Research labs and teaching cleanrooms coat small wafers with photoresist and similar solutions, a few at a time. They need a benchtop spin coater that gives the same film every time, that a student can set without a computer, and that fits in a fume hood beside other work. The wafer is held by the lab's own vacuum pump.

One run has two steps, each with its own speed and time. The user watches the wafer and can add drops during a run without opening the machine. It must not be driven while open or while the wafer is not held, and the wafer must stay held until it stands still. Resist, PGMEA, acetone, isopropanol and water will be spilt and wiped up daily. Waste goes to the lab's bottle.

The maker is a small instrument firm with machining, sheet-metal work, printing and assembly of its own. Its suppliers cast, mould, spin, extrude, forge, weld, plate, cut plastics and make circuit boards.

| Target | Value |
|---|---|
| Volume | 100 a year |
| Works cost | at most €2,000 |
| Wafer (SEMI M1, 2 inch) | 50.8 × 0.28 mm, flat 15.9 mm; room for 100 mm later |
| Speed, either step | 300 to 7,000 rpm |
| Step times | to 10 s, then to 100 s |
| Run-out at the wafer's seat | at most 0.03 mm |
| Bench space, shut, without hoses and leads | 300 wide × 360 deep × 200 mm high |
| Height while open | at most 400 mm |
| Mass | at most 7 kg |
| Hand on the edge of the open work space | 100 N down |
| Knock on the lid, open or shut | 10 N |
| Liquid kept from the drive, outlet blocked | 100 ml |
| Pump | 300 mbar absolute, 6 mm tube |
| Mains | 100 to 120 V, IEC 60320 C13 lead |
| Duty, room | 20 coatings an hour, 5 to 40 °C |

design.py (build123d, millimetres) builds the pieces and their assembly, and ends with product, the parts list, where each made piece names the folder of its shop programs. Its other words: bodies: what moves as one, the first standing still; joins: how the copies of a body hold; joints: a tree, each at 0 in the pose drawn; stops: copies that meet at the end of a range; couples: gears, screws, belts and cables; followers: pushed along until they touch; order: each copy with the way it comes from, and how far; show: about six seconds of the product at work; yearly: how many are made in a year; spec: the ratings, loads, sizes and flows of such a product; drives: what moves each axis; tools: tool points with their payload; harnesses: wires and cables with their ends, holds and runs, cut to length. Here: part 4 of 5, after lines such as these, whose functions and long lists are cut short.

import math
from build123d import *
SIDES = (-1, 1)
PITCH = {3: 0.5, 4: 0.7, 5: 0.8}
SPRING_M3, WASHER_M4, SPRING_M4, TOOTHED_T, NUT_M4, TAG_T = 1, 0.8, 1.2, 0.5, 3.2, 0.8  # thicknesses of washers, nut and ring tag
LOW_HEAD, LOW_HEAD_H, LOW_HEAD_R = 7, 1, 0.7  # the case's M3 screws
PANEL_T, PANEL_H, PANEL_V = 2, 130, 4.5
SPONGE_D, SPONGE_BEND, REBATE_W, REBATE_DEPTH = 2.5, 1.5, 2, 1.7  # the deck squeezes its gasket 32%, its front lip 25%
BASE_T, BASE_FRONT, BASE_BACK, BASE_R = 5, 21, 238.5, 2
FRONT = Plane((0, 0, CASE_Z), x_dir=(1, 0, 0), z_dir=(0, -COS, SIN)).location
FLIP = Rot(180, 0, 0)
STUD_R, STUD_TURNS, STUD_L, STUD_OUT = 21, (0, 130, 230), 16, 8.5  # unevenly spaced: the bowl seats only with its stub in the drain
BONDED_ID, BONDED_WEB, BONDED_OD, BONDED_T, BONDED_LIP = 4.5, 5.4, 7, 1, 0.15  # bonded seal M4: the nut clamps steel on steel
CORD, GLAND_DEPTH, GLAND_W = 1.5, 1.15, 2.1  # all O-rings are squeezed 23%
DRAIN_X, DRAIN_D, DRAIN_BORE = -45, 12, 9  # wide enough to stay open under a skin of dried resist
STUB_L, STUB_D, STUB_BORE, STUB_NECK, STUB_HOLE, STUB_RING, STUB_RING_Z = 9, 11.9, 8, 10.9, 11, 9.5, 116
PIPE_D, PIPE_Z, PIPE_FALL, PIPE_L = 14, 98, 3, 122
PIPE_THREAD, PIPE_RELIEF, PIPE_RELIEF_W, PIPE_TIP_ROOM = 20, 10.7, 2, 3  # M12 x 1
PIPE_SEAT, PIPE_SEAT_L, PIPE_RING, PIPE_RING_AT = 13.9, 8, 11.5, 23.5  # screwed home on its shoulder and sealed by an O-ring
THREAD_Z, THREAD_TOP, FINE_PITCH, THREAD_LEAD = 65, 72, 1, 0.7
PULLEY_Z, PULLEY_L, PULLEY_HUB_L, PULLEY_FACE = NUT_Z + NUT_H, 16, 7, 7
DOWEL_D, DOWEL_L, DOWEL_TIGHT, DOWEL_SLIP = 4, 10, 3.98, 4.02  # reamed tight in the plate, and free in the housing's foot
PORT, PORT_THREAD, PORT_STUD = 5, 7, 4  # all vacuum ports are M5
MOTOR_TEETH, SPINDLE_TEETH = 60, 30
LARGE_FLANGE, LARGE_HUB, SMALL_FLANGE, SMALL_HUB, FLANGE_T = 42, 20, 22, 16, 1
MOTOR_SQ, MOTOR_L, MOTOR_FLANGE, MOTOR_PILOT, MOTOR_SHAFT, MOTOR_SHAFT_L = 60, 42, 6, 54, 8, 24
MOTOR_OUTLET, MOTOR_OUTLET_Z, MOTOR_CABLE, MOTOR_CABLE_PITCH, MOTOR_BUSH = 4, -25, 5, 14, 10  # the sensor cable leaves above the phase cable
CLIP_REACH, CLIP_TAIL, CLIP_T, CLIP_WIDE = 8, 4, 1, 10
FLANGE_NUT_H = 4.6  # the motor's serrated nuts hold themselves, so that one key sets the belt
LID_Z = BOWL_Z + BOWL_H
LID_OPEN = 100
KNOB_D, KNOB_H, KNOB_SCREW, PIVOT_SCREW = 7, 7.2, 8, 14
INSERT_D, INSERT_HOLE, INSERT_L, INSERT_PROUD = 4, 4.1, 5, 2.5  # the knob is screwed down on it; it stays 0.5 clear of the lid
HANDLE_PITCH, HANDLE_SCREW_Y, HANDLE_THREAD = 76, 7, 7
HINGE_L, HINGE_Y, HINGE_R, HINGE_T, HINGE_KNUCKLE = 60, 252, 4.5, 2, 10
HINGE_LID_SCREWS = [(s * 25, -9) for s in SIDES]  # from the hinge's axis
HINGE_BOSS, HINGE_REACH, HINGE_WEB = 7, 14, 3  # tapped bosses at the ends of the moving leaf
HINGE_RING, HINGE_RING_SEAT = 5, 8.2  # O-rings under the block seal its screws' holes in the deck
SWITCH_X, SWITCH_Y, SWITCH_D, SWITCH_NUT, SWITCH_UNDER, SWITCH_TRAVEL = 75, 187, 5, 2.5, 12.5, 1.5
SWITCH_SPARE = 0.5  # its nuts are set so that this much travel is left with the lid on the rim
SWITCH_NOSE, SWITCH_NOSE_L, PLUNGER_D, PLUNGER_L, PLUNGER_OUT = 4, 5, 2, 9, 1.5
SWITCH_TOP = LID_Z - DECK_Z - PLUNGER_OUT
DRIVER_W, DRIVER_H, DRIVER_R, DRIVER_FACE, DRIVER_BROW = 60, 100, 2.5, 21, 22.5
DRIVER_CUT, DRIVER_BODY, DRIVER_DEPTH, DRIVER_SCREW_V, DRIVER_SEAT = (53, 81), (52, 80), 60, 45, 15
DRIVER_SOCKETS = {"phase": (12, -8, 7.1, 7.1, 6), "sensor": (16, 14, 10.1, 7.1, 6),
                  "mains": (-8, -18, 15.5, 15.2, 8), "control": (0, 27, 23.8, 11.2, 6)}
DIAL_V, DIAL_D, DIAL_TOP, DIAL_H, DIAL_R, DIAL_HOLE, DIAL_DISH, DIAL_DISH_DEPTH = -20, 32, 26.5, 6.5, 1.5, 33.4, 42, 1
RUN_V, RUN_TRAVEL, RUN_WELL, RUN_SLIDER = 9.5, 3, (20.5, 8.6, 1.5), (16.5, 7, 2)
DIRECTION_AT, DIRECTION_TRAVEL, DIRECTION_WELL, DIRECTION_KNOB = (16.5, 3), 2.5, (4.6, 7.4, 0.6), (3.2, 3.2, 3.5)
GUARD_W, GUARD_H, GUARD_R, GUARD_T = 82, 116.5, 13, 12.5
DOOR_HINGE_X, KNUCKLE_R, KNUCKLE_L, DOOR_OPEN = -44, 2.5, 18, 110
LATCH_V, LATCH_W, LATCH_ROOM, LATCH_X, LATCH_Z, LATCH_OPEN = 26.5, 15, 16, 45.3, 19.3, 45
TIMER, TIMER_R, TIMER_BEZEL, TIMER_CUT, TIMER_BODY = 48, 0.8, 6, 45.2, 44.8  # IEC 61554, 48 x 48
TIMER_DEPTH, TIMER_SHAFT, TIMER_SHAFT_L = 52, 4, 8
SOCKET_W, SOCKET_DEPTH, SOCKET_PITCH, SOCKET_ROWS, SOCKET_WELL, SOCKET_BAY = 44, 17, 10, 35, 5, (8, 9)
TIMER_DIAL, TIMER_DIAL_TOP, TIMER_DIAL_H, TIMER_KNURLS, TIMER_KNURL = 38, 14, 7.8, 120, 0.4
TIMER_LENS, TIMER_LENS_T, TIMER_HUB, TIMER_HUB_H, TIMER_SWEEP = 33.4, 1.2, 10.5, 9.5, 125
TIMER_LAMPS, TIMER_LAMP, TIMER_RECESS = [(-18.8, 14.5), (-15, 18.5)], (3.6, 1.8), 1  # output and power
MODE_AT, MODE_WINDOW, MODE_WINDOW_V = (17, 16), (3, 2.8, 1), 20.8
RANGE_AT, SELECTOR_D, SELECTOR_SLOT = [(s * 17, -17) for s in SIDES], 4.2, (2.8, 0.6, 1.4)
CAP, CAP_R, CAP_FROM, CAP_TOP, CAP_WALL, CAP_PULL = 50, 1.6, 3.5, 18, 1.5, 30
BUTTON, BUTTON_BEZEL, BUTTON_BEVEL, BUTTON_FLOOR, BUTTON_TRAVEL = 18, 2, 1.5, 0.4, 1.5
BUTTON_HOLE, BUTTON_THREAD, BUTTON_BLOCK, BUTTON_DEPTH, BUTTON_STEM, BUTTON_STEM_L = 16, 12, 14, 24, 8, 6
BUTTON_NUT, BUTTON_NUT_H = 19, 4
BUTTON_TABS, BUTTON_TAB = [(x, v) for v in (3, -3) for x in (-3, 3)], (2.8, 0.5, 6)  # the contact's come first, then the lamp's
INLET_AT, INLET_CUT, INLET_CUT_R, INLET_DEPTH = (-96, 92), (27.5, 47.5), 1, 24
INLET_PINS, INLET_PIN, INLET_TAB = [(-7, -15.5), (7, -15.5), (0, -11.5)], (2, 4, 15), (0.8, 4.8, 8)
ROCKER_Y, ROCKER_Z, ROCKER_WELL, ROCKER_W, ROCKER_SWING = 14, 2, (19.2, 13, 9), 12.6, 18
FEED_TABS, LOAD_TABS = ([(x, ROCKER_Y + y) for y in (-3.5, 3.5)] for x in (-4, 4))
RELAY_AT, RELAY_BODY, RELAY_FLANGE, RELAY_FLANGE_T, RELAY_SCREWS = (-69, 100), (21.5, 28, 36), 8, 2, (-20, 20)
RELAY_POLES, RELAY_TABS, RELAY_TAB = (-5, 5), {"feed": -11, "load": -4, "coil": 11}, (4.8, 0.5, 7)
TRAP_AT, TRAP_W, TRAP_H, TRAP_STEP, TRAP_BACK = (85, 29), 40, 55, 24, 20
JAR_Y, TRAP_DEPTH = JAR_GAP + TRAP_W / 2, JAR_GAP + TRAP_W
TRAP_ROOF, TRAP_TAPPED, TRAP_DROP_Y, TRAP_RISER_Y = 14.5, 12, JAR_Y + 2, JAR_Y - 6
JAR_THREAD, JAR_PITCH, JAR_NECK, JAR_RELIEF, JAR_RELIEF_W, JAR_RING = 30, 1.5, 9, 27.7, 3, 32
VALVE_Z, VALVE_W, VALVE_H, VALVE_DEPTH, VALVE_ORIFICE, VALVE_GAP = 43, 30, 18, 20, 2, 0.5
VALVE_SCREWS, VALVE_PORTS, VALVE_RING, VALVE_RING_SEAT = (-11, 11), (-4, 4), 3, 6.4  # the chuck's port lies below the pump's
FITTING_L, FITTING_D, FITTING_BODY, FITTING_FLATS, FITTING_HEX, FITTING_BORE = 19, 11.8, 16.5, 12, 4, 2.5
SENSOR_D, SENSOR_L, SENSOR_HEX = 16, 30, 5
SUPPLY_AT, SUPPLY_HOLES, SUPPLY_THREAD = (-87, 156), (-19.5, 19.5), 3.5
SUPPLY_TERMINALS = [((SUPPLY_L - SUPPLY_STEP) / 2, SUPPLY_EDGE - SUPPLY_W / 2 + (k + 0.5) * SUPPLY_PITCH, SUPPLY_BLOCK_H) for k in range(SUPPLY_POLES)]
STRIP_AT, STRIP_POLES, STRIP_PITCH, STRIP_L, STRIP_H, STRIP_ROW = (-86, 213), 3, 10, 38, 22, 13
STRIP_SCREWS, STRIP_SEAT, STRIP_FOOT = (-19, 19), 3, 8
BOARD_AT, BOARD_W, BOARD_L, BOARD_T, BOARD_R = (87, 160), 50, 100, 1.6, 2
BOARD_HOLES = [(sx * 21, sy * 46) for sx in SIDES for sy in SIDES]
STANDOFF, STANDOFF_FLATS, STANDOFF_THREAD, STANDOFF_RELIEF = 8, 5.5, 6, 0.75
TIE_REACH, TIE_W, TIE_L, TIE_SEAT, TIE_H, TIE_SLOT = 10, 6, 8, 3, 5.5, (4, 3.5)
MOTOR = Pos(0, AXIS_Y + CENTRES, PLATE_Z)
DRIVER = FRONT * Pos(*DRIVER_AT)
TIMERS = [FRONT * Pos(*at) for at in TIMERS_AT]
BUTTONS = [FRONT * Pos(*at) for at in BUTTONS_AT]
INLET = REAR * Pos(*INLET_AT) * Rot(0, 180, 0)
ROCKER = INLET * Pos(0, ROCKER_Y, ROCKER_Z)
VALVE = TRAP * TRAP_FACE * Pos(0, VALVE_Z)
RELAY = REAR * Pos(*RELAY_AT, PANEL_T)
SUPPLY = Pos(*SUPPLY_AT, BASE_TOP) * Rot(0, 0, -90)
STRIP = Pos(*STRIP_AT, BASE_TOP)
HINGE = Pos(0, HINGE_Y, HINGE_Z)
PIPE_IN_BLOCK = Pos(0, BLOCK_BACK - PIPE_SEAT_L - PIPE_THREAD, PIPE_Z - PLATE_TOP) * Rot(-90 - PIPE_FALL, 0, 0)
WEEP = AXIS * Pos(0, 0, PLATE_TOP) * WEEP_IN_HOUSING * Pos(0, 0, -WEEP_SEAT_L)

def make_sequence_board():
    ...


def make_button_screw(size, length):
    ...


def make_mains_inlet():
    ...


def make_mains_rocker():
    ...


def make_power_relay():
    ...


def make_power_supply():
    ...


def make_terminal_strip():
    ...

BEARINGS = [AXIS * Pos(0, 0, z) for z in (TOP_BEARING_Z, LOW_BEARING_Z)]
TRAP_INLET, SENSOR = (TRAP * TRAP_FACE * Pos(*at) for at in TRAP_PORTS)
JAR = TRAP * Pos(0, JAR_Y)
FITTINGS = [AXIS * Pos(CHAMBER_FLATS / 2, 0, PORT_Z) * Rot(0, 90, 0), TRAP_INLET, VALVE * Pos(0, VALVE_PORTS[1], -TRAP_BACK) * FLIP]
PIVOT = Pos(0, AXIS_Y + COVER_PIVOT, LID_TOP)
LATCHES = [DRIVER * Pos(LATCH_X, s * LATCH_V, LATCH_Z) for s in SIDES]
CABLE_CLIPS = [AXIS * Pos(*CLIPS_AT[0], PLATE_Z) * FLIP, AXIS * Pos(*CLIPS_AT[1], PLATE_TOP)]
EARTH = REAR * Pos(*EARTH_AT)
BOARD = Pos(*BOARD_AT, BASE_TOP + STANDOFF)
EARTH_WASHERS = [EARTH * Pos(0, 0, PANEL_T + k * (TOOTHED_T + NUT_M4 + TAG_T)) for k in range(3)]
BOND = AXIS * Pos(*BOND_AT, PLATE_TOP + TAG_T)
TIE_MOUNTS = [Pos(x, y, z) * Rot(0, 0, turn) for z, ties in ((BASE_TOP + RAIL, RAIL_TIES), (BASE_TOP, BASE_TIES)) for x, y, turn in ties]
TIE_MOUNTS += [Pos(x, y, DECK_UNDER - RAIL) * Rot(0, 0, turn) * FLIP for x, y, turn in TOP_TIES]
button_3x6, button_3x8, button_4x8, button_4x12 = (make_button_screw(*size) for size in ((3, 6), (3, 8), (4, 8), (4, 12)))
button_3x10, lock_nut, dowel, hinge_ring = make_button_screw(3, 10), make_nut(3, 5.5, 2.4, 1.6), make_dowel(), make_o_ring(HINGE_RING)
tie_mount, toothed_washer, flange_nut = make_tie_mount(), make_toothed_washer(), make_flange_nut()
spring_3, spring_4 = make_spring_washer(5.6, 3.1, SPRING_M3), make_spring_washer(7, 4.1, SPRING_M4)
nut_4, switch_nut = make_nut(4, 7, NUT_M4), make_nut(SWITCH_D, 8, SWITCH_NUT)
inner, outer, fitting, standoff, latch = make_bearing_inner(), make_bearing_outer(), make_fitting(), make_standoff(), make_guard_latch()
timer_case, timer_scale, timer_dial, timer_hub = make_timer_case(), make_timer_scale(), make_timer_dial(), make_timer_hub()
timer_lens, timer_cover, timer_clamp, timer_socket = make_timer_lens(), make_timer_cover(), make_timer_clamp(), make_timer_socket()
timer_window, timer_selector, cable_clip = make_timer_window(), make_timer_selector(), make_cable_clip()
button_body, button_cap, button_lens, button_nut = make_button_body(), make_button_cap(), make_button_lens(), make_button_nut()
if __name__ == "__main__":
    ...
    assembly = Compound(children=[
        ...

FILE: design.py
        *[DRIVER * Pos(0, s * DRIVER_SCREW_V, -PANEL_T) * FLIP * nut_4 for s in SIDES],  # Driver nut
        *[place * timer_case for place in TIMERS],  # Timer case
        *[place * Pos(0, 0, TIMER_BEZEL) * timer_scale for place in TIMERS],  # Timer scale
        *[place * Pos(0, 0, TIMER_DIAL_TOP) * timer_dial for place in TIMERS],  # Timer dial
        *[place * Pos(0, 0, TIMER_DIAL_TOP) * FLIP * timer_lens for place in TIMERS],  # Timer lens

        *[place * Pos(*at, TIMER_BEZEL) * timer_window for place in TIMERS for at in TIMER_LAMPS],  # Timer window
        *[place * Pos(*MODE_AT, TIMER_BEZEL) * timer_selector for place in TIMERS],  # Timer mode selector
        *[place * Pos(*at, TIMER_BEZEL) * timer_selector for place in TIMERS for at in RANGE_AT],  # Timer range selector
        *[place * Pos(0, 0, TIMER_BEZEL) * timer_hub for place in TIMERS],  # Timer hub
        *[place * timer_cover for place in TIMERS],  # Timer cover
        *[place * Pos(0, 0, -PANEL_T) * timer_clamp for place in TIMERS],  # Timer clamp
        *[place * Pos(0, 0, -TIMER_DEPTH) * timer_socket for place in TIMERS],  # Timer socket
        BUTTONS[0] * button_body,  # Start button body-1
        BUTTONS[0] * button_cap,  # Start button cap-1
        BUTTONS[0] * button_lens,  # Start button lens-1
        BUTTONS[1] * button_body,  # Stop button body-1
        BUTTONS[1] * button_cap,  # Stop button cap-1
        BUTTONS[1] * button_lens,  # Stop button lens-1
        *[place * Pos(0, 0, -PANEL_T) * FLIP * button_nut for place in BUTTONS],  # Button nut

        INLET * make_mains_inlet(),  # Mains inlet-1
        ROCKER * Rot(0, ROCKER_SWING / 2, 0) * make_mains_rocker(),  # Mains rocker-1
        EARTH * FLIP * make_button_screw(4, 16),  # Earth stud-1
        *[place * toothed_washer for place in (*EARTH_WASHERS, BOND)],  # Toothed washer
        *[place * Pos(0, 0, TOOTHED_T) * nut_4 for place in EARTH_WASHERS],  # Earth nut
        BOND * Pos(0, 0, TOOTHED_T) * button_4x8,  # Bonding screw-1
        RELAY * make_power_relay(),  # Power relay-1
        *[RELAY * Pos(0, z, -PANEL_T) * FLIP * button_3x10 for z in RELAY_SCREWS],  # Relay screw
        *[RELAY * Pos(0, z, RELAY_FLANGE_T) * lock_nut for z in RELAY_SCREWS],  # Relay nut
        SUPPLY * make_power_supply(),  # Power supply-1
        *[SUPPLY * Pos(x, 0, -BASE_T) * FLIP * spring_3 for x in SUPPLY_HOLES],  # Supply washer
        *[SUPPLY * Pos(x, 0, -BASE_T - SPRING_M3) * FLIP * button_3x8 for x in SUPPLY_HOLES],  # Supply screw
        STRIP * make_terminal_strip(),  # Terminal strip-1
        *[STRIP * Pos(x, 0, STRIP_SEAT) * button_3x8 for x in STRIP_SCREWS],  # Strip screw
        *[place * tie_mount for place in TIE_MOUNTS],  # Tie mount
        *[place * Pos(0, 0, TIE_SEAT) * button_3x8 for place in TIE_MOUNTS],  # Mount screw
        *[BOARD * Pos(x, y, -STANDOFF) * standoff for x, y in BOARD_HOLES],  # Standoff
        BOARD * make_sequence_board(),  # Sequence board-1
        *[BOARD * Pos(x, y, BOARD_T) * button_3x6 for x, y in BOARD_HOLES],  # Board screw
    ])


# ---------------------------------------------------------------- Product


def spot(place, *offset):
    """A point of a placed piece, in the product's frame."""
    return [round(v, 3) for v in (place * Pos(*offset or (0, 0, 0))).position]


def way(place, *direction):
    """A direction of a placed piece, in the product's frame."""
    return [round(v, 6) for v in (place * Pos(*direction)).position - place.position]


def copies(name, last, first=1):
    return [f"{name}-{k}" for k in range(first, last + 1)]


def thread(male, size, start, end, pitch=None):
    return {"male": male, "d": size, "pitch": pitch or PITCH[size], "from": list(start), "to": list(end)}


def bought(name, material, finish, grams, **more):
    return {"bought": name, "material": material, "finish": finish, "grams": grams, **more}


def low_screw(length):
    return bought(f"low head six-lobe socket screw M3x{length}, head {LOW_HEAD} x {LOW_HEAD_H}, A2", "stainless steel 304", "stainless steel", 0.3 + length / 20,
                  threads=[thread(True, 3, (0, 0, 0), (0, 0, -length))])


def put(names, source=None, travel=40, **more):
    return {"put": [names] if isinstance(names, str) else names, **({"from": source, "travel": travel} if source else {}), **more}


def joint(name, kind, on, at, axis, span=None, **more):
    return {"name": name, "type": kind, "on": on, "moves": name, "at": at, "axis": axis, **({"range": span} if span else {}), **more}


ABOVE, BELOW, LEFT, RIGHT, BEHIND, AHEAD = [0, 0, 1], [0, 0, -1], [-1, 0, 0], [1, 0, 0], [0, 1, 0], [0, -1, 0]
OUT, IN, DOWNHILL = way(FRONT, 0, 0, 1), way(FRONT, 0, 0, -1), way(FRONT, 0, -1, 0)

MADE = {
    "Side plate": ("aluminium 5052-H32", "brushed aluminium"),
    "Cross rail": ("aluminium 6063-T6", "aluminium"),
    "Hinge rail": ("aluminium 6063-T6", "aluminium"),
    "Base rail": ("aluminium 6063-T6", "aluminium"),
    "Deck rail": ("aluminium 6063-T6", "aluminium"),
    "Base": ("aluminium 5052-H32", "aluminium"),
    "Front panel": ("aluminium 5052-H32", "brushed aluminium"),
    "Rear panel": ("aluminium 5052-H32", "brushed aluminium"),
    "Deck": ("stainless steel 304", "#8a8579 polished stainless steel"),
    "Post": ("aluminium 6061-T6", "aluminium"),
    "Drive plate": ("aluminium 6061-T6", "aluminium"),
    "Bearing housing": ("aluminium 6061-T6", "aluminium"),
    "Spindle": ("stainless steel 420", "stainless steel"),
    "Bearing spacer": ("stainless steel 303", "stainless steel"),
    "Pulley spacer": ("stainless steel 303", "stainless steel"),
    "Slinger": ("acetal (POM)", "white plastic"),
    "Vacuum chamber": ("aluminium 6061-T6", "aluminium"),
    "Trap head": ("aluminium 6061-T6", "aluminium"),
    "Trap jar": ("PP", "white plastic"),
    "Chuck": ("aluminium 6061-T6", "anodised aluminium"),
    "Bowl": ("stainless steel 304", "stainless steel"),
    "Protector stem": ("stainless steel 304", "stainless steel"),
    "Drain stub": ("stainless steel 304", "stainless steel"),
    "Drain block": ("aluminium 6061-T6", "aluminium"),
    "Drain pipe": ("stainless steel 304", "stainless steel"),
    "Weep pipe": ("stainless steel 304", "stainless steel"),
    "Lid": ("acrylic", "clear"),
    "Centre cover": ("acrylic", "clear"),
    "Cover knob": ("stainless steel 303", "stainless steel"),
    "Hinge block": ("aluminium 6061-T6", "aluminium"),
    "Sequence board": ("FR4", "green plastic"),
}
FASTENERS = {
    "Foot screw": "ISO7380 M4x8", "Post screw": "ISO7380 M4x14", "Base washer": "ISO7089 M4", "Plate screw": "ISO4762 M4x14",
    "Motor washer": "ISO7089 M4", "Motor screw": "ISO4762 M4x18",
    "Housing screw": "ISO4762 M4x12", "Spindle nut": "ISO4035 M8x1", "Housing dowel": f"ISO2338 {DOWEL_D}x{DOWEL_L}",
    "Chamber screw": "ISO4762 M3x20", "Drain block screw": "ISO4762 M4x16", "Handle screw": "ISO7380 M4x12",
    "Handle washer": "ISO7089 M4", "Cover lock nut": "ISO10511 M3", "Relay screw": "ISO7380 M3x10", "Relay nut": "ISO10511 M3",
    "Bowl stud": f"ROD M4x{STUD_L}", "Bowl nut": "DIN1587 M4", "Trap screw": "ISO7380 M3x8", "Valve screw": "ISO4762 M3x25",
    "Hinge block screw": "ISO7380 M4x20", "Leaf screw": "ISO7380 M4x10", "Lid washer": "ISO7089 M4",
    "Lid screw": "ISO7380 M4x12", "Lid switch nut": "ISO4035 M5x0.5",
    "Driver screw": "ISO7380 M4x22", "Driver nut": "ISO4032 M4", "Earth stud": "ISO7380 M4x16", "Earth nut": "ISO4032 M4",
    "Clip screw": "ISO7380 M3x8", "Mount screw": "ISO7380 M3x8", "Bonding screw": "ISO7380 M4x8",
    "Supply screw": "ISO7380 M3x8", "Strip screw": "ISO7380 M3x8", "Board screw": "ISO7380 M3x6", "Set screw": "ISO4026 M4x4",
}
MOTOR_UNIT = "brushless motor 30 W, 60 frame, 80 to 4000 rpm, 0.096 N m, Hall sensors"
LARGE_PULLEY, SMALL_PULLEY = (f"timing pulley GT2, {teeth} teeth, 6 mm belt, bore 8" for teeth in (MOTOR_TEETH, SPINDLE_TEETH))
HINGE_UNIT = "torque hinge 60 long, 0.3 N m, slotted leaf, with stop at 100 degrees"  # the lid weighs on it with 0.20 N m
SWITCH_UNIT = "plunger switch M5 x 0.5, spring return, 24 V 0.5 A"
GUARD_UNIT = "watertight front cover for a 60 x 100 motor driver, with two snap latches"
DRIVER_UNIT = "brushless motor driver 100-120 V 30 W, panel mount, with dial and display"
TIMER_UNIT = "analogue on-delay timer 48 x 48, 24 V DC 1 W, octal plug"
START_UNIT = "lit push button switch 18 square, green, momentary, 24 V 1 A"
STOP_UNIT = "push button switch 18 square, red, momentary changeover contact, 24 V 1 A"
INLET_UNIT = "IEC appliance inlet with switch and fuse, C14, 10 A, snap-in, 2 mm"
SEAL_UNIT = "rotary shaft seal 6 x 16 x 7, filled PTFE lip in a stainless case, dry running, vacuum to 5 bar, 12 m/s"  # it sees 0.7 bar at 2.5 m/s
BONDED_UNIT = f"bonded seal M4, {BONDED_ID} x {BONDED_OD} x {BONDED_T}, stainless steel and EPDM"
PORT_MALE = thread(True, PORT, (0, 0, 0), (0, 0, -PORT_STUD))


def pulley_threads(hub):
    bore, z = MOTOR_SHAFT / 2, PULLEY_HUB_L / 2
    return [thread(False, 4, (bore, 0, z), (hub / 2, 0, z)), thread(False, 4, (0, bore, z), (0, hub / 2, z))]


pieces = {name: {"folder": name.lower().replace(" ", "_"), "material": material, "finish": finish} for name, (material, finish) in MADE.items()}
pieces["Drain pipe"]["threads"] = [thread(True, DRAIN_D, (0, 0, 0), (0, 0, PIPE_THREAD - PIPE_RELIEF_W), FINE_PITCH)]
pieces["Drain block"]["threads"] = [thread(False, DRAIN_D, spot(PIPE_IN_BLOCK), spot(PIPE_IN_BLOCK, 0, 0, PIPE_THREAD), FINE_PITCH)]
pieces["Trap jar"]["threads"] = [thread(True, JAR_THREAD, (0, 0, JAR_RELIEF_W), (0, 0, JAR_NECK), JAR_PITCH)]
pieces["Trap head"]["threads"] = [thread(False, JAR_THREAD, (0, JAR_Y, 0), (0, JAR_Y, TRAP_TAPPED), JAR_PITCH)]
pieces |= {name: {"bought": size, "finish": "stainless steel"} for name, size in FASTENERS.items()}
pieces |= {name: low_screw(8) for name in ("Panel screw", "Deck screw")}
pieces |= {name: low_screw(10) for name in ("Side screw", "Base screw")}
pieces |= {
    "Foot": bought("rubber foot 20 x 10, screw hole M4, 9 kg", "rubber", "black rubber", 3.4),
    "Edge ring": bought("rubber edge trim with a sponge sealing bead, U section for 1 mm sheet, vulcanised endless, 450 round", "rubber EPDM", "black rubber", 9),
    "Deck gasket": bought(f"closed-cell EPDM sponge cord {SPONGE_D}, vulcanised endless, 930 round", "foam", "black rubber", 2.3),
    "Grommet": bought("rubber grommet for an 18 mm hole, 18 x 14, 2 mm panel", "rubber", "black rubber", 1.6),
    "Weep grommet": bought("rubber grommet for a 12 mm hole, 12 x 8, 2 mm panel", "rubber", "black rubber", 1),
    "Cable clip": bought(f"nylon P-clip for a {MOTOR_CABLE} mm cable, screw M3", "PA6", "white plastic", 0.5),
    "Motor case": bought(MOTOR_UNIT, "aluminium", "aluminium", 390),
    "Motor shaft": bought(MOTOR_UNIT, "stainless steel 303", "stainless steel", 21),
    "Motor pulley": bought(LARGE_PULLEY, "aluminium 6061", "aluminium", 31.5, threads=pulley_threads(LARGE_HUB)),
    "Spindle pulley": bought(SMALL_PULLEY, "aluminium 6061", "aluminium", 8.4, threads=pulley_threads(SMALL_HUB)),
    "Belt": bought("timing belt round-tooth 2 mm, 6 wide, endless, 220 long, 110 teeth", "rubber", "black rubber", 1.7, flexible=True),
    "Bearing inner ring": {"bought": "BEARING 608"},
    "Bearing outer ring": {"bought": "BEARING 608"},
    "Preload washer": bought("wave spring washer for bearing 608, 21.6 x 17.8 x 0.3, 30 N", "spring steel", "bright steel", 0.277, flexible=True),
    "Cover wave washer": bought("wave spring washer 8 x 3.2 x 0.1, 10 N at 0.6 high", "stainless spring steel 301", "stainless steel", 0.034, flexible=True),
    "Cover pivot screw": low_screw(PIVOT_SCREW),
    "Knob screw": low_screw(KNOB_SCREW),
    "Knob insert": bought(f"bond-in threaded insert M3, {INSERT_D} x {INSERT_L}", "stainless steel 303", "stainless steel", 0.22, threads=[
        thread(False, 3, (0, 0, 0), (0, 0, INSERT_L))]),
    "Circlip": bought("bore circlip DIN 472 22 x 1, groove 23 x 1.1", "spring steel", "blackened spring steel", 1),
    **{f"{name} O-ring": {"bought": f"ORING {bore}x{CORD}", "material": "rubber EPDM", "finish": "black rubber"}  # bears esters and ketones
       for name, bore in (("Drain", STUB_RING), ("Pipe", PIPE_RING), ("Jar", JAR_RING), ("Valve", VALVE_RING), ("Hinge", HINGE_RING))},
    "Bonded seal ring": bought(BONDED_UNIT, "stainless steel 316", "stainless steel", 0.12),
    "Bonded seal lip": bought(BONDED_UNIT, "rubber EPDM", "black rubber", 0.01),
    "Wafer": bought("silicon wafer 50.8 x 0.28", "silicon", "dark grey plastic", 1.3, prop=True),
    "Seal case": bought(SEAL_UNIT, "stainless steel 316", "stainless steel", 3.5),
    "Lip seal": bought(SEAL_UNIT, "PTFE", "dark grey plastic", 0.26),
    "Vacuum switch": bought("vacuum switch M5, closes at -400 mbar, 24 V 0.5 A", "brass", "nickel", 22, threads=[PORT_MALE]),
    "Vacuum fitting": bought("push-in fitting M5, 6 mm tube, straight, EPDM seals, vacuum to 10 bar", "stainless steel 303", "stainless steel", 10, threads=[PORT_MALE]),
    "Vacuum valve": bought("solenoid valve 3/2, normally closed, direct acting, for vacuum, flange mount, EPDM, 24 V DC 2 W", "aluminium", "black plastic", 75),
    "Vacuum filter": bought("screw-in vacuum filter M5, 40 um sintered stainless element", "stainless steel 316", "stainless steel", 3, threads=[PORT_MALE]),
    "Handle": bought("cup pull handle 92 long, two M4 inserts at 76", "PA6-GF30", "#9a9ea1 plastic", 15, threads=[  # stands acetone
        thread(False, 4, (s * HANDLE_PITCH / 2, HANDLE_SCREW_Y, 0), (s * HANDLE_PITCH / 2, HANDLE_SCREW_Y, HANDLE_THREAD)) for s in SIDES]),
    "Hinge fixed leaf": bought(HINGE_UNIT, "stainless steel 304", "stainless steel", 33),
    "Hinge moving leaf": bought(HINGE_UNIT, "stainless steel 304", "stainless steel", 28, threads=[
        thread(False, 4, (x, y, HINGE_R), (x, y, HINGE_R - HINGE_BOSS)) for x, y in HINGE_LID_SCREWS]),
    "Lid switch": bought(SWITCH_UNIT, "stainless steel 303", "stainless steel", 4, threads=[
        thread(True, SWITCH_D, (0, 0, -SWITCH_UNDER), (0, 0, SWITCH_TOP - SWITCH_NOSE_L), 0.5)]),
    "Lid switch plunger": bought(SWITCH_UNIT, "stainless steel 303", "stainless steel", 0.2),
    "Guard frame": bought(GUARD_UNIT, "PC-ABS", "#d9dbd0 plastic", 55),
    "Guard door": bought(GUARD_UNIT, "PC", "#4b4a50 clear", 34),
    "Guard gasket": bought(GUARD_UNIT, "rubber EPDM", "black rubber", 3.4),
    "Guard latch": bought(GUARD_UNIT, "acetal (POM)", "#12339a plastic", 1.1),
    "Driver case": bought(DRIVER_UNIT, "PC-ABS V0", "#c4c5c0 plastic", 180),
    "Driver faceplate": bought(DRIVER_UNIT, "PC-ABS V0", "#b4b5b0 plastic", 12),
    "Driver window": bought(DRIVER_UNIT, "PC", "black plastic", 3),
    "Driver display": bought(DRIVER_UNIT, "PC", "#ff2a2a plastic", 0.5),
    "Speed dial": bought(DRIVER_UNIT, "PC-ABS V0", "#c4c5c0 plastic", 4),
    "Run switch": bought(DRIVER_UNIT, "PC-ABS V0", "#c4c5c0 plastic", 0.6),
    "Direction switch": bought(DRIVER_UNIT, "PC-ABS V0", "#c4c5c0 plastic", 0.1),
    "Timer case": bought(TIMER_UNIT, "PC-ABS V0", "#bdb394 plastic", 86),
    "Timer scale": bought(TIMER_UNIT, "PC", "#26272a plastic", 3.2),
    "Timer dial": bought(TIMER_UNIT, "PC", "#dcdcd4 plastic", 2.3),
    "Timer lens": bought(TIMER_UNIT, "PC", "clear", 1.1),
    "Timer window": bought(TIMER_UNIT, "PC", "#4a3c30 plastic", 0.007),
    "Timer mode selector": bought(TIMER_UNIT, "acetal (POM)", "black plastic", 0.016),
    "Timer range selector": bought(TIMER_UNIT, "acetal (POM)", "#cfc7ae plastic", 0.016),
    "Timer hub": bought(TIMER_UNIT, "PC-ABS V0", "#bdb394 plastic", 1),
    "Timer cover": bought("clear push-on cover for a 48 x 48 timer", "PC", "clear", 9),
    "Timer clamp": bought("panel mounting clip frame for a 48 x 48 timer", "acetal (POM)", "black plastic", 9),
    "Timer socket": bought("octal socket, back wired, screw terminals, 250 V 6 A", "PBT-GF30 V0", "black plastic", 40),
    "Start button body": bought(START_UNIT, "PA6", "black plastic", 7, threads=[thread(True, BUTTON_HOLE, (0, 0, 0), (0, 0, -BUTTON_THREAD), 1)]),
    "Start button cap": bought(START_UNIT, "PC", "#35f04a plastic", 0.8),
    "Start button lens": bought(START_UNIT, "PC", "clear", 0.23),
    "Stop button body": bought(STOP_UNIT, "PA6", "black plastic", 7, threads=[thread(True, BUTTON_HOLE, (0, 0, 0), (0, 0, -BUTTON_THREAD), 1)]),
    "Stop button cap": bought(STOP_UNIT, "PC", "#9c1c22 plastic", 0.8),
    "Stop button lens": bought(STOP_UNIT, "PC", "clear", 0.23),
    "Button nut": bought("panel nut M16 x 1, 19 across flats", "PA6", "black plastic", 0.5, threads=[thread(False, BUTTON_HOLE, (0, 0, 0), (0, 0, BUTTON_NUT_H), 1)]),
    "Mains inlet": bought(INLET_UNIT, "pa6", "black plastic", 27),
    "Mains rocker": bought(INLET_UNIT, "pc", "red plastic", 1.5),
    "Power relay": bought("power relay, two make contacts 250 V 10 A, coil 24 V DC 0.9 W, reinforced insulation, flange mount, 4.8 tabs",
                          "PBT-GF30 V0", "black plastic", 40),
    "Power supply": bought("enclosed power supply 24 V 15 W, 0.625 A, 62.5 x 51 x 28", "aluminium", "aluminium", 130, threads=[
        thread(False, 3, (x, 0, 0), (x, 0, SUPPLY_THREAD)) for x in SUPPLY_HOLES]),
    **{f"{name} washer": bought("spring lock washer M3, DIN 7980, square section, 3.1 x 5.6 x 1", "zinc steel", "zinc steel", 0.13)
       for name in ("Supply", "Chamber")},
    **{f"{name} washer": bought("spring lock washer M4, DIN 7980, square section, 4.1 x 7 x 1.2", "zinc steel", "zinc steel", 0.23)
       for name in ("Post", "Plate", "Housing")},
    "Motor nut": bought("serrated flange nut M4, class 8, zinc plated", "steel, class 8", "zinc steel", 1.46, threads=[
        thread(False, 4, (0, 0, 0), (0, 0, FLANGE_NUT_H))]),
    "Terminal strip": bought("terminal strip, 3 poles of 4 spring clamps, 2.5 mm2, 450 V, 24 A, with flanges", "PA6 V0", "light grey plastic", 24),
    "Toothed washer": bought("toothed lock washer M4, DIN 6797 A, 4.3 x 8 x 0.5", "stainless spring steel 301", "stainless steel", 0.11),
    "Tie mount": bought("cable tie mount, screw M3, for ties to 3.6 wide, nylon", "PA6", "white plastic", 0.4),
    "Standoff": bought("male-female hexagon standoff M3 x 8 + 6, 5.5 across flats, brass", "brass", "brass", 1.78, threads=[
        thread(True, 3, (0, 0, -STANDOFF_RELIEF), (0, 0, -STANDOFF_THREAD)), thread(False, 3, (0, 0, STANDOFF), (0, 0, STANDOFF - STANDOFF_THREAD))]),
}

DRIVER_FRONT = ["Driver faceplate-1", "Driver window-1", "Driver display-1"]
bodies = {
    "frame": ["Base-1"],
    "spindle": ["Spindle-1", *copies("Bearing inner ring", 2), "Bearing spacer-1", "Pulley spacer-1", "Spindle pulley-1",
                *copies("Set screw", 2), "Spindle nut-1", "Slinger-1", "Chuck-1", "Wafer-1"],
    "motor": ["Motor shaft-1", "Motor pulley-1", *copies("Set screw", 4, 3)],
    "lid": ["Lid-1", "Handle-1", *copies("Handle washer", 2), *copies("Handle screw", 2), "Hinge moving leaf-1", *copies("Lid washer", 2),
            *copies("Lid screw", 2), "Cover wave washer-1", "Cover pivot screw-1", "Cover lock nut-1"],
    "centre cover": ["Centre cover-1", "Knob insert-1", "Cover knob-1", "Knob screw-1"],
    "lid plunger": ["Lid switch plunger-1"],
    "guard door": ["Guard door-1", "Guard gasket-1"],
    **{f"latch {k}": [f"Guard latch-{k}"] for k in (1, 2)},
    "speed dial": ["Speed dial-1"],
    "run switch": ["Run switch-1"],
    "direction switch": ["Direction switch-1"],
    **{f"timer cover {k}": [f"Timer cover-{k}"] for k in (1, 2)},
    **{f"timer dial {k}": [f"Timer {part}-{k}" for part in ("hub", "lens", "dial")] for k in (1, 2)},
    "start": ["Start button cap-1", "Start button lens-1"],
    "stop": ["Stop button cap-1", "Stop button lens-1"],
    "mains switch": ["Mains rocker-1"],
    "trap jar": ["Trap jar-1", "Jar O-ring-1"],
}

UNLATCHED = {"latch 1": LATCH_OPEN, "latch 2": LATCH_OPEN}
joints = [
    joint("spindle", "hinge", "frame", spot(BEARINGS[0]), BELOW),  # clockwise from above
    joint("motor", "hinge", "frame", spot(MOTOR), BELOW),
    joint("lid", "hinge", "frame", spot(HINGE), LEFT, [0, LID_OPEN], holds_by=["Hinge fixed leaf-1", "Hinge moving leaf-1"]),
    joint("centre cover", "hinge", "lid", spot(PIVOT), ABOVE, holds_by=["Cover wave washer-1", "Centre cover-1"]),
    joint("lid plunger", "slide", "frame", [SWITCH_X, SWITCH_Y, LID_Z], ABOVE, [-SWITCH_SPARE, SWITCH_TRAVEL - SWITCH_SPARE]),
    joint("guard door", "hinge", "frame", spot(DRIVER, DOOR_HINGE_X, 0, GUARD_T), DOWNHILL, [0, DOOR_OPEN], after=UNLATCHED, holds_by="hand"),
    *[joint(f"latch {k}", "hinge", "guard door", spot(place), DOWNHILL, [0, LATCH_OPEN], holds_by=[f"Guard latch-{k}", "Guard frame-1"])
      for k, place in enumerate(LATCHES, 1)],
    joint("speed dial", "hinge", "frame", spot(DRIVER, 0, DIAL_V, DRIVER_FACE), IN),
    joint("run switch", "slide", "frame", spot(DRIVER, 0, RUN_V, DRIVER_FACE), LEFT, [0, RUN_TRAVEL]),
    joint("direction switch", "slide", "frame", spot(DRIVER, *DIRECTION_AT, DRIVER_FACE), DOWNHILL, [0, DIRECTION_TRAVEL]),
    *[joint(f"timer cover {k}", "slide", "frame", spot(place), OUT, [0, CAP_PULL], loose=True) for k, place in enumerate(TIMERS, 1)],
    *[joint(f"timer dial {k}", "hinge", "frame", spot(place), IN, [-TIMER_SWEEP, TIMER_SWEEP]) for k, place in enumerate(TIMERS, 1)],
    *[joint(name, "slide", "frame", spot(place), IN, [0, BUTTON_TRAVEL]) for name, place in zip(("start", "stop"), BUTTONS)],
    joint("mains switch", "hinge", "frame", spot(ROCKER), way(ROCKER, 0, -1, 0), [0, ROCKER_SWING]),
    joint("trap jar", "screw", "frame", spot(JAR), BELOW, [0, 360 * math.ceil(JAR_NECK / JAR_PITCH)], pitch=JAR_PITCH, comes_out=True),
]

order = [
    put("Base-1"),
    put(copies("Foot", 4), BELOW), put(copies("Foot screw", 4), BELOW),
    put(copies("Base rail", 2), ABOVE), put(copies("Base screw", 6), BELOW),
    put(copies("Post", 4), ABOVE), put(copies("Base washer", 4), BELOW), put(copies("Post washer", 4), BELOW),
    put(copies("Post screw", 4), BELOW),  # eased and tightened again from below, once the bowl stands centred in its ring
    put("Power supply-1", ABOVE), put(copies("Supply washer", 2), BELOW), put(copies("Supply screw", 2), BELOW),
    put(copies("Tie mount", 5), ABOVE), put(copies("Mount screw", 5), ABOVE),
    put("Terminal strip-1", ABOVE), put(copies("Strip screw", 2), ABOVE),
    put(copies("Standoff", 4), ABOVE), put("Sequence board-1", ABOVE), put(copies("Board screw", 4), ABOVE),
    {"group": "spindle unit", "steps": [
        put("Bearing housing-1"),
        put("Weep pipe-1", way(WEEP, 0, 0, 1)),
        put("Preload washer-1", BELOW, 60),
        put(["Bearing inner ring-1", "Bearing outer ring-1"], BELOW, 60),
        put("Bearing spacer-1", BELOW, 60),
        put(["Bearing inner ring-2", "Bearing outer ring-2"], BELOW, 60),
        put("Circlip-1", BELOW),
        put("Spindle-1", ABOVE, 80),
        put("Pulley spacer-1", BELOW),
        put("Spindle pulley-1", BELOW),
        put("Spindle nut-1", BELOW),  # this nut and all four set screws go in with thread-locking compound
        put("Set screw-1", RIGHT), put("Set screw-2", AHEAD),
        put("Slinger-1", ABOVE),
        put(copies("Bowl stud", 3), ABOVE)]},  # set to their height with thread-locking compound
    {"group": "chamber unit", "steps": [
        put("Vacuum chamber-1"), put(["Seal case-1", "Lip seal-1"], ABOVE), put("Vacuum fitting-1", RIGHT)]},
    {"group": "drive", "steps": [
        put("Drive plate-1"), put(copies("Housing dowel", 2), ABOVE),
        put(["Motor case-1", "Motor shaft-1"], BELOW),
        put(copies("Motor washer", 4), ABOVE), put(copies("Motor screw", 4), ABOVE), put(copies("Motor nut", 4), BELOW, 50),
        put("Motor pulley-1", ABOVE), put("Set screw-3", RIGHT), put("Set screw-4", AHEAD),
        put("Belt-1", ABOVE), put("Cable clip-1", BELOW), put("Clip screw-1", BELOW), put("Cable clip-2", ABOVE), put("Clip screw-2", ABOVE),
        put("@spindle unit", ABOVE),  # onto its dowels, through the slack belt, with the motor slid forward
        put(copies("Housing washer", 4), ABOVE, 70), put(copies("Housing screw", 4), ABOVE, 70),
        put("Drain block-1", ABOVE), put(copies("Drain block screw", 2), BELOW),  # set with the bowl as a gauge
        put("@chamber unit", BELOW, 60), put(copies("Chamber washer", 4), BELOW), put(copies("Chamber screw", 4), BELOW)]},
    put("@drive", ABOVE, 80), put(copies("Plate washer", 4), ABOVE), put(copies("Plate screw", 4), ABOVE),
    put("Toothed washer-4", ABOVE), put("Bonding screw-1", ABOVE),
    put("Side plate-1", LEFT), put(copies("Side screw", 2), LEFT),
    {"group": "top rail", "steps": [put("Hinge rail-1"), put(copies("Tie mount", 7, 6), BELOW), put(copies("Mount screw", 7, 6), BELOW)]},
    put(copies("Cross rail", 3), RIGHT, 270), put("@top rail", ABOVE), put("Deck rail-1", ABOVE), put(copies("Side screw", 9, 3), LEFT),
    {"group": "right side", "steps": [put("Side plate-2"), put("Deck rail-2", LEFT), put(copies("Side screw", 13, 12), RIGHT)]},
    put("@right side", RIGHT), put([*copies("Side screw", 11, 10), *copies("Side screw", 18, 14)], RIGHT),
    {"group": "front", "steps": [
        put("Front panel-1"),
        put("Guard frame-1", OUT),
        put(["Driver case-1", "Speed dial-1", "Run switch-1", "Direction switch-1"], OUT, 90),
        put(copies("Driver screw", 2), OUT), put(copies("Driver nut", 2), IN, 70),
        put(DRIVER_FRONT, OUT),
        put(["Guard door-1", "Guard gasket-1", *copies("Guard latch", 2)], OUT),  # the door comes hinged to its frame and stands open till now
        *[put([*[f"Timer {part}-{k}" for part in ("case", "scale", "hub", "lens", "dial", "mode selector")],
               *copies("Timer window", 2 * k, 2 * k - 1), *copies("Timer range selector", 2 * k, 2 * k - 1)], OUT, 90) for k in (1, 2)],
        put(copies("Timer clamp", 2), IN, 80), put(copies("Timer socket", 2), IN), put(copies("Timer cover", 2), OUT),
        *[put([f"{name} button {part}-1" for part in ("body", "cap", "lens")], OUT) for name in ("Start", "Stop")],
        put(copies("Button nut", 2), IN)]},
    put("@front", OUT, 100), put(copies("Panel screw", 6), OUT),
    {"group": "rear", "steps": [
        put("Rear panel-1"),
        put(["Mains inlet-1", "Mains rocker-1"], BEHIND),
        put("Earth stud-1", BEHIND), *[put(f"{name}-{k}", AHEAD) for k in (1, 2, 3) for name in ("Toothed washer", "Earth nut")],
        put(["Grommet-1", "Weep grommet-1"], BEHIND),
        put("Trap head-1", BEHIND), put(copies("Trap screw", 4), AHEAD),
        put("Vacuum switch-1", AHEAD), put("Vacuum fitting-2", AHEAD), put("Vacuum fitting-3", BEHIND), put("Vacuum filter-1", BELOW),
        put(copies("Valve O-ring", 2), AHEAD), put("Vacuum valve-1", AHEAD), put(copies("Valve screw", 2), AHEAD),
        put("Power relay-1", AHEAD), put(copies("Relay screw", 2), BEHIND), put(copies("Relay nut", 2), AHEAD, 50)]},
    put("@rear", way(WEEP, 0, 0, 1), 80), put(copies("Panel screw", 12, 7), BEHIND),
    {"group": "jar unit", "steps": [put("Trap jar-1"), put("Jar O-ring-1", ABOVE)]},
    put("@jar unit", path=[[0, 0, -JAR_NECK - 1], [0, 2 * TRAP_W, 0]]),
    {"group": "pipe unit", "steps": [put("Drain pipe-1"), put("Pipe O-ring-1", way(PIPE_IN_BLOCK, 0, 0, -1))]},
    put("@pipe unit", way(PIPE_IN_BLOCK, 0, 0, 1), PIPE_L),
    {"group": "top", "steps": [
        put("Deck-1"), put("Edge ring-1", ABOVE),
        put(["Lid switch-1", "Lid switch plunger-1"], BELOW), put("Lid switch nut-1", ABOVE), put("Lid switch nut-2", BELOW)]},
    put("Deck gasket-1", ABOVE),  # with a dab of sealant in its two front corners
    put("@top", ABOVE), put(copies("Deck screw", 4), ABOVE),  # these screws and the lid switch go in with sealant
    {"group": "bowl unit", "steps": [put("Bowl-1"), put("Protector stem-1", BELOW), put("Drain stub-1", BELOW), put("Drain O-ring-1", BELOW)]},
    put("@bowl unit", ABOVE, 60),
    *[put([f"Bonded seal ring-{k}", f"Bonded seal lip-{k}"], ABOVE, 50) for k in (1, 2, 3)], put(copies("Bowl nut", 3), ABOVE, 50),
    put("Chuck-1", ABOVE, 50), put("Wafer-1", ABOVE),
    put(copies("Hinge O-ring", 2), ABOVE), put("Hinge block-1", ABOVE),
    *[put([f"Bonded seal ring-{k}", f"Bonded seal lip-{k}"], ABOVE) for k in (4, 5)], put(copies("Hinge block screw", 2), ABOVE),
    {"group": "lid unit", "steps": [
        put("Lid-1"),
        put("Handle-1", ABOVE), put(copies("Handle washer", 2), BELOW), put(copies("Handle screw", 2), BELOW),
        {"group": "cover unit", "steps": [put("Centre cover-1"), put("Knob insert-1", ABOVE), put("Cover knob-1", ABOVE), put("Knob screw-1", ABOVE)]},
        put("@cover unit", ABOVE), put("Cover wave washer-1", ABOVE), put("Cover pivot screw-1", ABOVE), put("Cover lock nut-1", BELOW),
        put(["Hinge moving leaf-1", "Hinge fixed leaf-1"], BELOW),
        put(copies("Lid washer", 2), ABOVE), put(copies("Lid screw", 2), ABOVE)]},
    put("@lid unit", ABOVE), put(copies("Leaf screw", 2), BEHIND),
]

# Electrics
# Mains, 100 to 120 V, about 1.4 A at full load: inlet, 3.15 A slow fuse, two-pole switch, terminal strip, then the power supply and,
# through both poles of the power relay, the driver.
# Earth: inlet to its own stud on the rear panel, on to the terminal strip, and from there to drive plate, driver and power supply.
# The drive plate earths the bowl through the bearing housing, and the drain pipe through the drain block.
# Motor, 30 W: three phases and the Hall sensors from the driver, which brakes it electrically. The sensors' screened cable takes a way of its own.
# 24 V, 0.3 A of 0.625 A, from the power supply to the sequence board and its 0.5 A fuse. Lid switch, vacuum switch and stop button lie in
# series with the power relay's coil: each takes the mains off the driver, however that is set, and the spindle runs out in about 2 s.
# The stop button also pulls in K3, which keeps the chain open until the lid has been lifted. A lit display says that the wafer is held.
# The chain goes on through the break contact of timer 2 to the run relays K1 and K2, which the start button pulls in. Their holding contacts
# lie in series, and so do those on the driver's forward input: either relay alone stops the motor. They also light the button and
# feed timer 1. Timer 1 feeds timer 2 with one contact and selects the second speed with the other. The driver is set to external operation.
# The valve, 2 W, follows the lid switch: the chuck grips under the shut lid, and is vented with the lid open or the mains off.
# A capacitor on the board keeps the valve in for 3 to 6 s longer, until the spindle stands.
CONTROL_VOLTS, LOAD_AMPS = 24, {"valve": 0.085, "relay": 0.04, "lamp": 0.01, "timer": 0.04}
BOARD_PLUGS = {  # the net on each pin; no two plugs are alike
    "J1": ["+24V", "0V"],  # power supply
    "J2": ["FUSED", "LID"],  # lid switch
    "J3": ["LID", None, "VACUUM"],  # vacuum switch
    "J4": ["ENABLE", "0V", "0V", "VALVE"],  # power relay and valve
    "J5": [None, "M0", "COM", None, "FWD"],  # driver
    "J6": ["RUN", "RUN", "0V", "READY", "STOP", "HALT", "VACUUM"],  # start, its lamp, and stop
    "J7": ["COM", "M0", "0V", "RUN", "RUN", "STEP2", "STEP2", "0V", "READY", "ENABLE"],  # timers
}
MOTOR_CABLES = {  # kind, diameter, amps, plug, and each core's net and colour; green is kept for earth
    "phase": ("3x0.5 cable", 5.1, 0.6, "Micro-Fit 2x2", {"U": "blue", "V": "violet", "W": "grey"}),
    "sensor": ("5x0.14 screened cable", 4.7, 0.03, "Micro-Fit 2x3", {"HALL+": "yellow", "HALL-": "white", "HU": "brown", "HV": "red", "HW": "orange"}),
}
MAINS_WIRE = {"L": "0.75 mm2 brown", "N": "0.75 mm2 blue", "PE": "0.75 mm2 green-yellow"}
DRIVER_AMPS, SUPPLY_AMPS, CONTROL_AMPS = 1.2, 0.2, 0.3
WIRE_COLOURS = {"+24V": "red", "FUSED": "red", "0V": "black", "LID": "white", "VACUUM": "violet", "STOP": "grey", "READY": "white", "RUN": "orange",
                "STEP2": "yellow", "HALT": "yellow", "ENABLE": "pink", "VALVE": "red", "M0": "yellow", "COM": "grey", "FWD": "white"}
DRIVER_PINS = {"M0": 3, "COM": 4, "FWD": 6}  # a free pin parts FWD from COM
SOCKET_PINS = {1: "3456", -1: "2187"}  # upper and lower row; 2 and 7 feed the timer, 8 changes over from 5 to 6, and 1 from 4 to 3
TIMER_PINS = [(1, "1"), (1, "3"), (1, "2"), (1, "7"), (1, "8"), (1, "6"), (2, "7"), (2, "2"), (2, "5"), (2, "8")]  # in the order of the board's plug

VALVE_LEAD, SENSOR_LEAD = (6, 30, VALVE_DEPTH), (0, 0, SENSOR_L)


def terminals(copy, kind, out, pins, **more):
    """A harness end whose wires go to single terminals."""
    middle = [round(sum(v) / len(pins), 3) for v in zip(*pins.values())]
    return {"on": copy, "by": kind, "at": middle, "out": out, "pins": pins, **more}


def inlet_tabs(**tabs):
    return terminals("Mains inlet-1", "spade 4.8", AHEAD, {net: spot(INLET, *at, -INLET_DEPTH - 1) for net, at in tabs.items()}, row=ABOVE)


def relay_tabs(row, *nets):
    pins = {net: spot(RELAY, x, RELAY_TABS[row], RELAY_BODY[2] + 1) for net, x in zip(nets, RELAY_POLES)}
    return terminals("Power relay-1", "spade 4.8", AHEAD, pins, row=RIGHT, after="@rear")


def strip_clamps(row, side, *nets):
    """One clamp of each pole named, in the front (-1) or rear row, on the pole's left (-1) or right."""
    across = {net: (k - 1 + side / 4) * STRIP_PITCH for k, net in enumerate(MAINS_WIRE)}
    return terminals("Terminal strip-1", "ferrule", ABOVE, {net: spot(STRIP, across[net], row * STRIP_ROW, STRIP_H) for net in nets})


def stud_tag(k, out):
    return terminals("Earth stud-1", "ring M4", out, {"PE": spot(EARTH_WASHERS[k], 0, 0, -TAG_T)}, row=AHEAD)


def socket_row(k, row):
    place = TIMERS[k - 1] * Pos(0, row * SOCKET_ROWS / 2, SOCKET_WELL - TIMER_DEPTH - SOCKET_DEPTH)
    pins = {pin: spot(place, (1.5 - n) * SOCKET_PITCH, 0, 0) for n, pin in enumerate(SOCKET_PINS[row]) if (k, pin) in TIMER_PINS}
    return terminals(f"Timer socket-{k}", "fork M3.5", way(FRONT, 0, row, 0), pins, row=IN)


def button_tabs(name, place, count):
    return terminals(f"{name} button body-1", "spade 2.8", IN, {str(k): spot(place, *at, -BUTTON_DEPTH - 1) for k, at in enumerate(BUTTON_TABS[:count], 1)}, row=RIGHT)


def lead(copy, at, out):
    return {"on": copy, "by": "lead", "at": at, "out": out}


def plug(ref, **more):
    return {"board": "Sequence board-1", "ref": ref, **more}


def driver_plug(socket, kind, **more):
    return {"on": "Driver case-1", "by": kind, "at": spot(DRIVER, *DRIVER_SOCKETS[socket][:2], -DRIVER_DEPTH), "out": IN, "row": RIGHT, **more}


def hose_end(k):
    return {"on": f"Vacuum fitting-{k}", "by": "fitting", "at": spot(FITTINGS[k - 1], 0, 0, FITTING_L), "out": way(FITTINGS[k - 1], 0, 0, 1)}


def tie(k, bundle):
    return {"tie": f"Tie mount-{k}", "at": spot(TIE_MOUNTS[k - 1], 0, TIE_REACH, TIE_H + bundle / 2), "along": way(TIE_MOUNTS[k - 1], 0, 1, 0)}


def mains_wires(start, end, amps, *nets):
    return [[net, f"{start}.{net}", f"{end}.{net}", MAINS_WIRE[net], *[amps] * (net != "PE")] for net in nets]


def plug_wires(ref, size, amps, *far_ends):
    """A wire from each used pin of one of the board's plugs."""
    used = [(k, net) for k, net in enumerate(BOARD_PLUGS[ref], 1) if net]
    return [[net, f"{ref}.{k}", end, f"{size} {WIRE_COLOURS[net]}", amps] for (k, net), end in zip(used, far_ends)]


def motor_cable(name, k, run):
    """One of the motor's two cables, through its own clip to its socket in the driver."""
    kind, d, amps, housing, cores = MOTOR_CABLES[name]
    outlet = spot(MOTOR, -MOTOR_SQ / 2 - MOTOR_OUTLET, 0, MOTOR_OUTLET_Z + (k - 1.5) * MOTOR_CABLE_PITCH)
    return {"name": f"Motor {name} cable", "after": f"Cable clip-{k}",
            "ends": {"motor": lead("Motor case-1", outlet, LEFT), "driver": driver_plug(name, housing, after="@front")},
            "holds": {"clip": {"by": f"Cable clip-{k}", "at": spot(CABLE_CLIPS[k - 1], -CLIP_REACH, 0, CLIP_T + MOTOR_CABLE / 2), "along": AHEAD}},
            "runs": [["motor", *run, "driver"]],
            "cables": [{"kind": kind, "d": d, "from": "motor", "to": "driver",
                        "cores": [[net, net, str(pin), colour, amps] for pin, (net, colour) in enumerate(cores.items(), 1)]}]}


harnesses = [
    *[{"name": f"Switch link {net}", "after": "Mains inlet-1",
       "ends": {"inlet": inlet_tabs(**{net: INLET_PINS[k]}), "switch": inlet_tabs(**{net: FEED_TABS[k]})},
       "runs": [["inlet", length, "switch"]],
       "wires": mains_wires("inlet", "switch", DRIVER_AMPS + SUPPLY_AMPS, net)} for k, (net, length) in enumerate((("L", 42), ("N", 58)))],  # IEC 60320: earth up, line left
    {"name": "Earth lead", "after": "Earth nut-1",
     "ends": {"inlet": inlet_tabs(PE=INLET_PINS[2]), "stud": stud_tag(1, LEFT)},
     "runs": [["inlet", 90, [-96, 205, 66], [-110, 226, 50], "stud"]],
     "wires": mains_wires("inlet", "stud", 0, "PE")},
    {"name": "Earth link", "after": "Earth nut-2",
     "ends": {"stud": stud_tag(2, RIGHT), "strip": strip_clamps(1, -1, "PE") | {"after": "@rear"}},
     "runs": [["stud", 40, [-76, 240, 54], "strip"]],
     "wires": mains_wires("stud", "strip", 0, "PE")},
    {"name": "Drive earth", "after": "Plate screw-4",
     "ends": {"plate": terminals("Drive plate-1", "ring M4", LEFT, {"PE": spot(BOND, 0, 0, -TAG_T)}, row=ABOVE), "strip": strip_clamps(1, 1, "PE")},
     "runs": [["plate", 42, "strip"]],
     "wires": mains_wires("plate", "strip", 0, "PE")},
    {"name": "Mains feed", "after": "Side plate-1",
     "ends": {"switch": inlet_tabs(L=LOAD_TABS[0], N=LOAD_TABS[1]) | {"after": "@rear"}, "strip": strip_clamps(1, -1, "L", "N")},
     "runs": [{"via": ["switch", 100, [-110, 200, 95], [-112, 208, 66], "strip"], "cover": "sleeve"}],  # a spade that comes off stays by its neighbour
     "wires": mains_wires("switch", "strip", DRIVER_AMPS + SUPPLY_AMPS, "L", "N")},
    {"name": "Relay feed", "after": "Side plate-1",
     "ends": {"strip": strip_clamps(-1, 1, "L", "N"), "relay": relay_tabs("feed", "L", "N")},
     "runs": [{"via": ["strip", 78, [-86, 186, 70], "relay"], "cover": "sleeve"}],
     "wires": mains_wires("strip", "relay", DRIVER_AMPS, "L", "N")},
    {"name": "Mains loom", "after": "Side plate-1",
     "ends": {"strip left": strip_clamps(-1, -1, *MAINS_WIRE), "strip right": strip_clamps(-1, 1, "PE"), "relay": relay_tabs("load", "L1", "N1"),
              "supply": terminals("Power supply-1", "fork M3", AHEAD, {net: spot(SUPPLY, *at) for net, at in zip(MAINS_WIRE, SUPPLY_TERMINALS)}, row=ABOVE),
              "driver": driver_plug("mains", "pluggable 5.08 3", after="@front")},
     "holds": {"rear tie": tie(1, 7), "front tie": tie(2, 7)},
     "runs": [["strip left", 65, "rear tie"], ["strip right", 80, "rear tie"], {"via": ["relay", 125, [-90, 180, 90], "rear tie"], "cover": "sleeve"},
              ["rear tie", 51, "front tie", 42, "supply"], ["front tie", 65, "driver"]],
     "wires": [*mains_wires("strip left", "supply", SUPPLY_AMPS, *MAINS_WIRE), ["PE", "strip right.PE", "driver.3", MAINS_WIRE["PE"]],
               *[[f"{net}1", f"relay.{net}1", f"driver.{k}", MAINS_WIRE[net], DRIVER_AMPS] for k, net in enumerate("LN", 1)]]},
    motor_cable("phase", 1, [99, "clip", 61]),
    motor_cable("sensor", 2, [108, "clip", 45]),
    {"name": "Control loom", "after": "Board screw-4",
     "ends": {"J1": plug("J1"), "J5": plug("J5"),
              "supply": terminals("Power supply-1", "fork M3", AHEAD, {pin: spot(SUPPLY, *at) for pin, at in zip(("-V", "+V"), SUPPLY_TERMINALS[3:])}, row=ABOVE),
              "driver": driver_plug("control", "pluggable 3.81 6", after="@front")},
     "holds": {"left tie": tie(4, 5), "right tie": tie(5, 5)},
     "runs": [["supply", 70, [-55, 106, 27], "left tie", 50, "right tie", 45, "J1"], ["driver", 105, [-50, 101, 72], [-38, 103, 40], "left tie"],
              ["right tie", 39, "J5"]],
     "wires": [*plug_wires("J1", "AWG22", CONTROL_AMPS, "supply.+V", "supply.-V"),
               *plug_wires("J5", "AWG24", 0.03, *[f"driver.{DRIVER_PINS[net]}" for net in BOARD_PLUGS["J5"] if net])]},
    {"name": "Timer lead", "after": "Timer socket-2",
     "ends": {"J7": plug("J7", after="@front"), **{f"{name} {k}": socket_row(k, row) for k in (1, 2) for name, row in (("upper", 1), ("lower", -1))}},
     "holds": {"first": {"at": [28, 96, 34], "along": RIGHT}, "second": {"at": [78, 98, 44], "along": [0.7, 0, 0.7]}},
     "runs": [["upper 1", 80, [4, 104, 70], "first", 55, "second", 35, "J7"], ["lower 1", 38, "first"],
              ["upper 2", 75, [52, 104, 70], "second"], ["lower 2", 45, "second"]],
     "wires": plug_wires("J7", "AWG22", 0.15, *[f"{'upper' if pin in SOCKET_PINS[1] else 'lower'} {k}.{pin}" for k, pin in TIMER_PINS])},
    {"name": "Button lead", "after": "Button nut-2",
     "ends": {"J6": plug("J6", after="@front"), "start": button_tabs("Start", BUTTONS[0], 4), "stop": button_tabs("Stop", BUTTONS[1], 3)},
     "holds": {"tie": tie(3, 4.6) | {"after": "@front"}},
     "runs": [["start", 75, "tie", 50, "J6"], ["stop", 58, "tie"]],
     "wires": plug_wires("J6", "AWG22", 0.15, "start.2", "start.4", "start.3", "start.1", "stop.1", "stop.3", "stop.2")},  # stop: 2 changes over from 1 to 3
    {"name": "Vacuum switch lead", "after": "@rear",
     "ends": {"J3": plug("J3"), "switch": lead("Vacuum switch-1", spot(SENSOR, *SENSOR_LEAD), AHEAD)},
     "runs": [["switch", 95, [90, 196, 60], [72, 178, 64], "J3"]],
     "wires": plug_wires("J3", "AWG24", 0.15, "switch.1", "switch.2")},
    {"name": "Valve lead", "after": "@rear",
     "ends": {"J4": plug("J4"), "coil": lead("Vacuum valve-1", spot(VALVE, *VALVE_LEAD), AHEAD), "relay": relay_tabs("coil", "A1", "A2")},
     "holds": {"fork": {"at": [105, 202, 76], "along": [0, 0.4, 0.9]}, "right tie": tie(6, 4), "left tie": tie(7, 4)},
     "runs": [["J4", 45, "fork", 50, "coil"], {"via": ["fork", 75, "right tie", 91, "left tie", 85, [-48, 205, 114], "relay"], "cover": "sleeve"}],
     "wires": plug_wires("J4", "AWG24", LOAD_AMPS["valve"], "relay.A1", "relay.A2", "coil.2", "coil.1")},
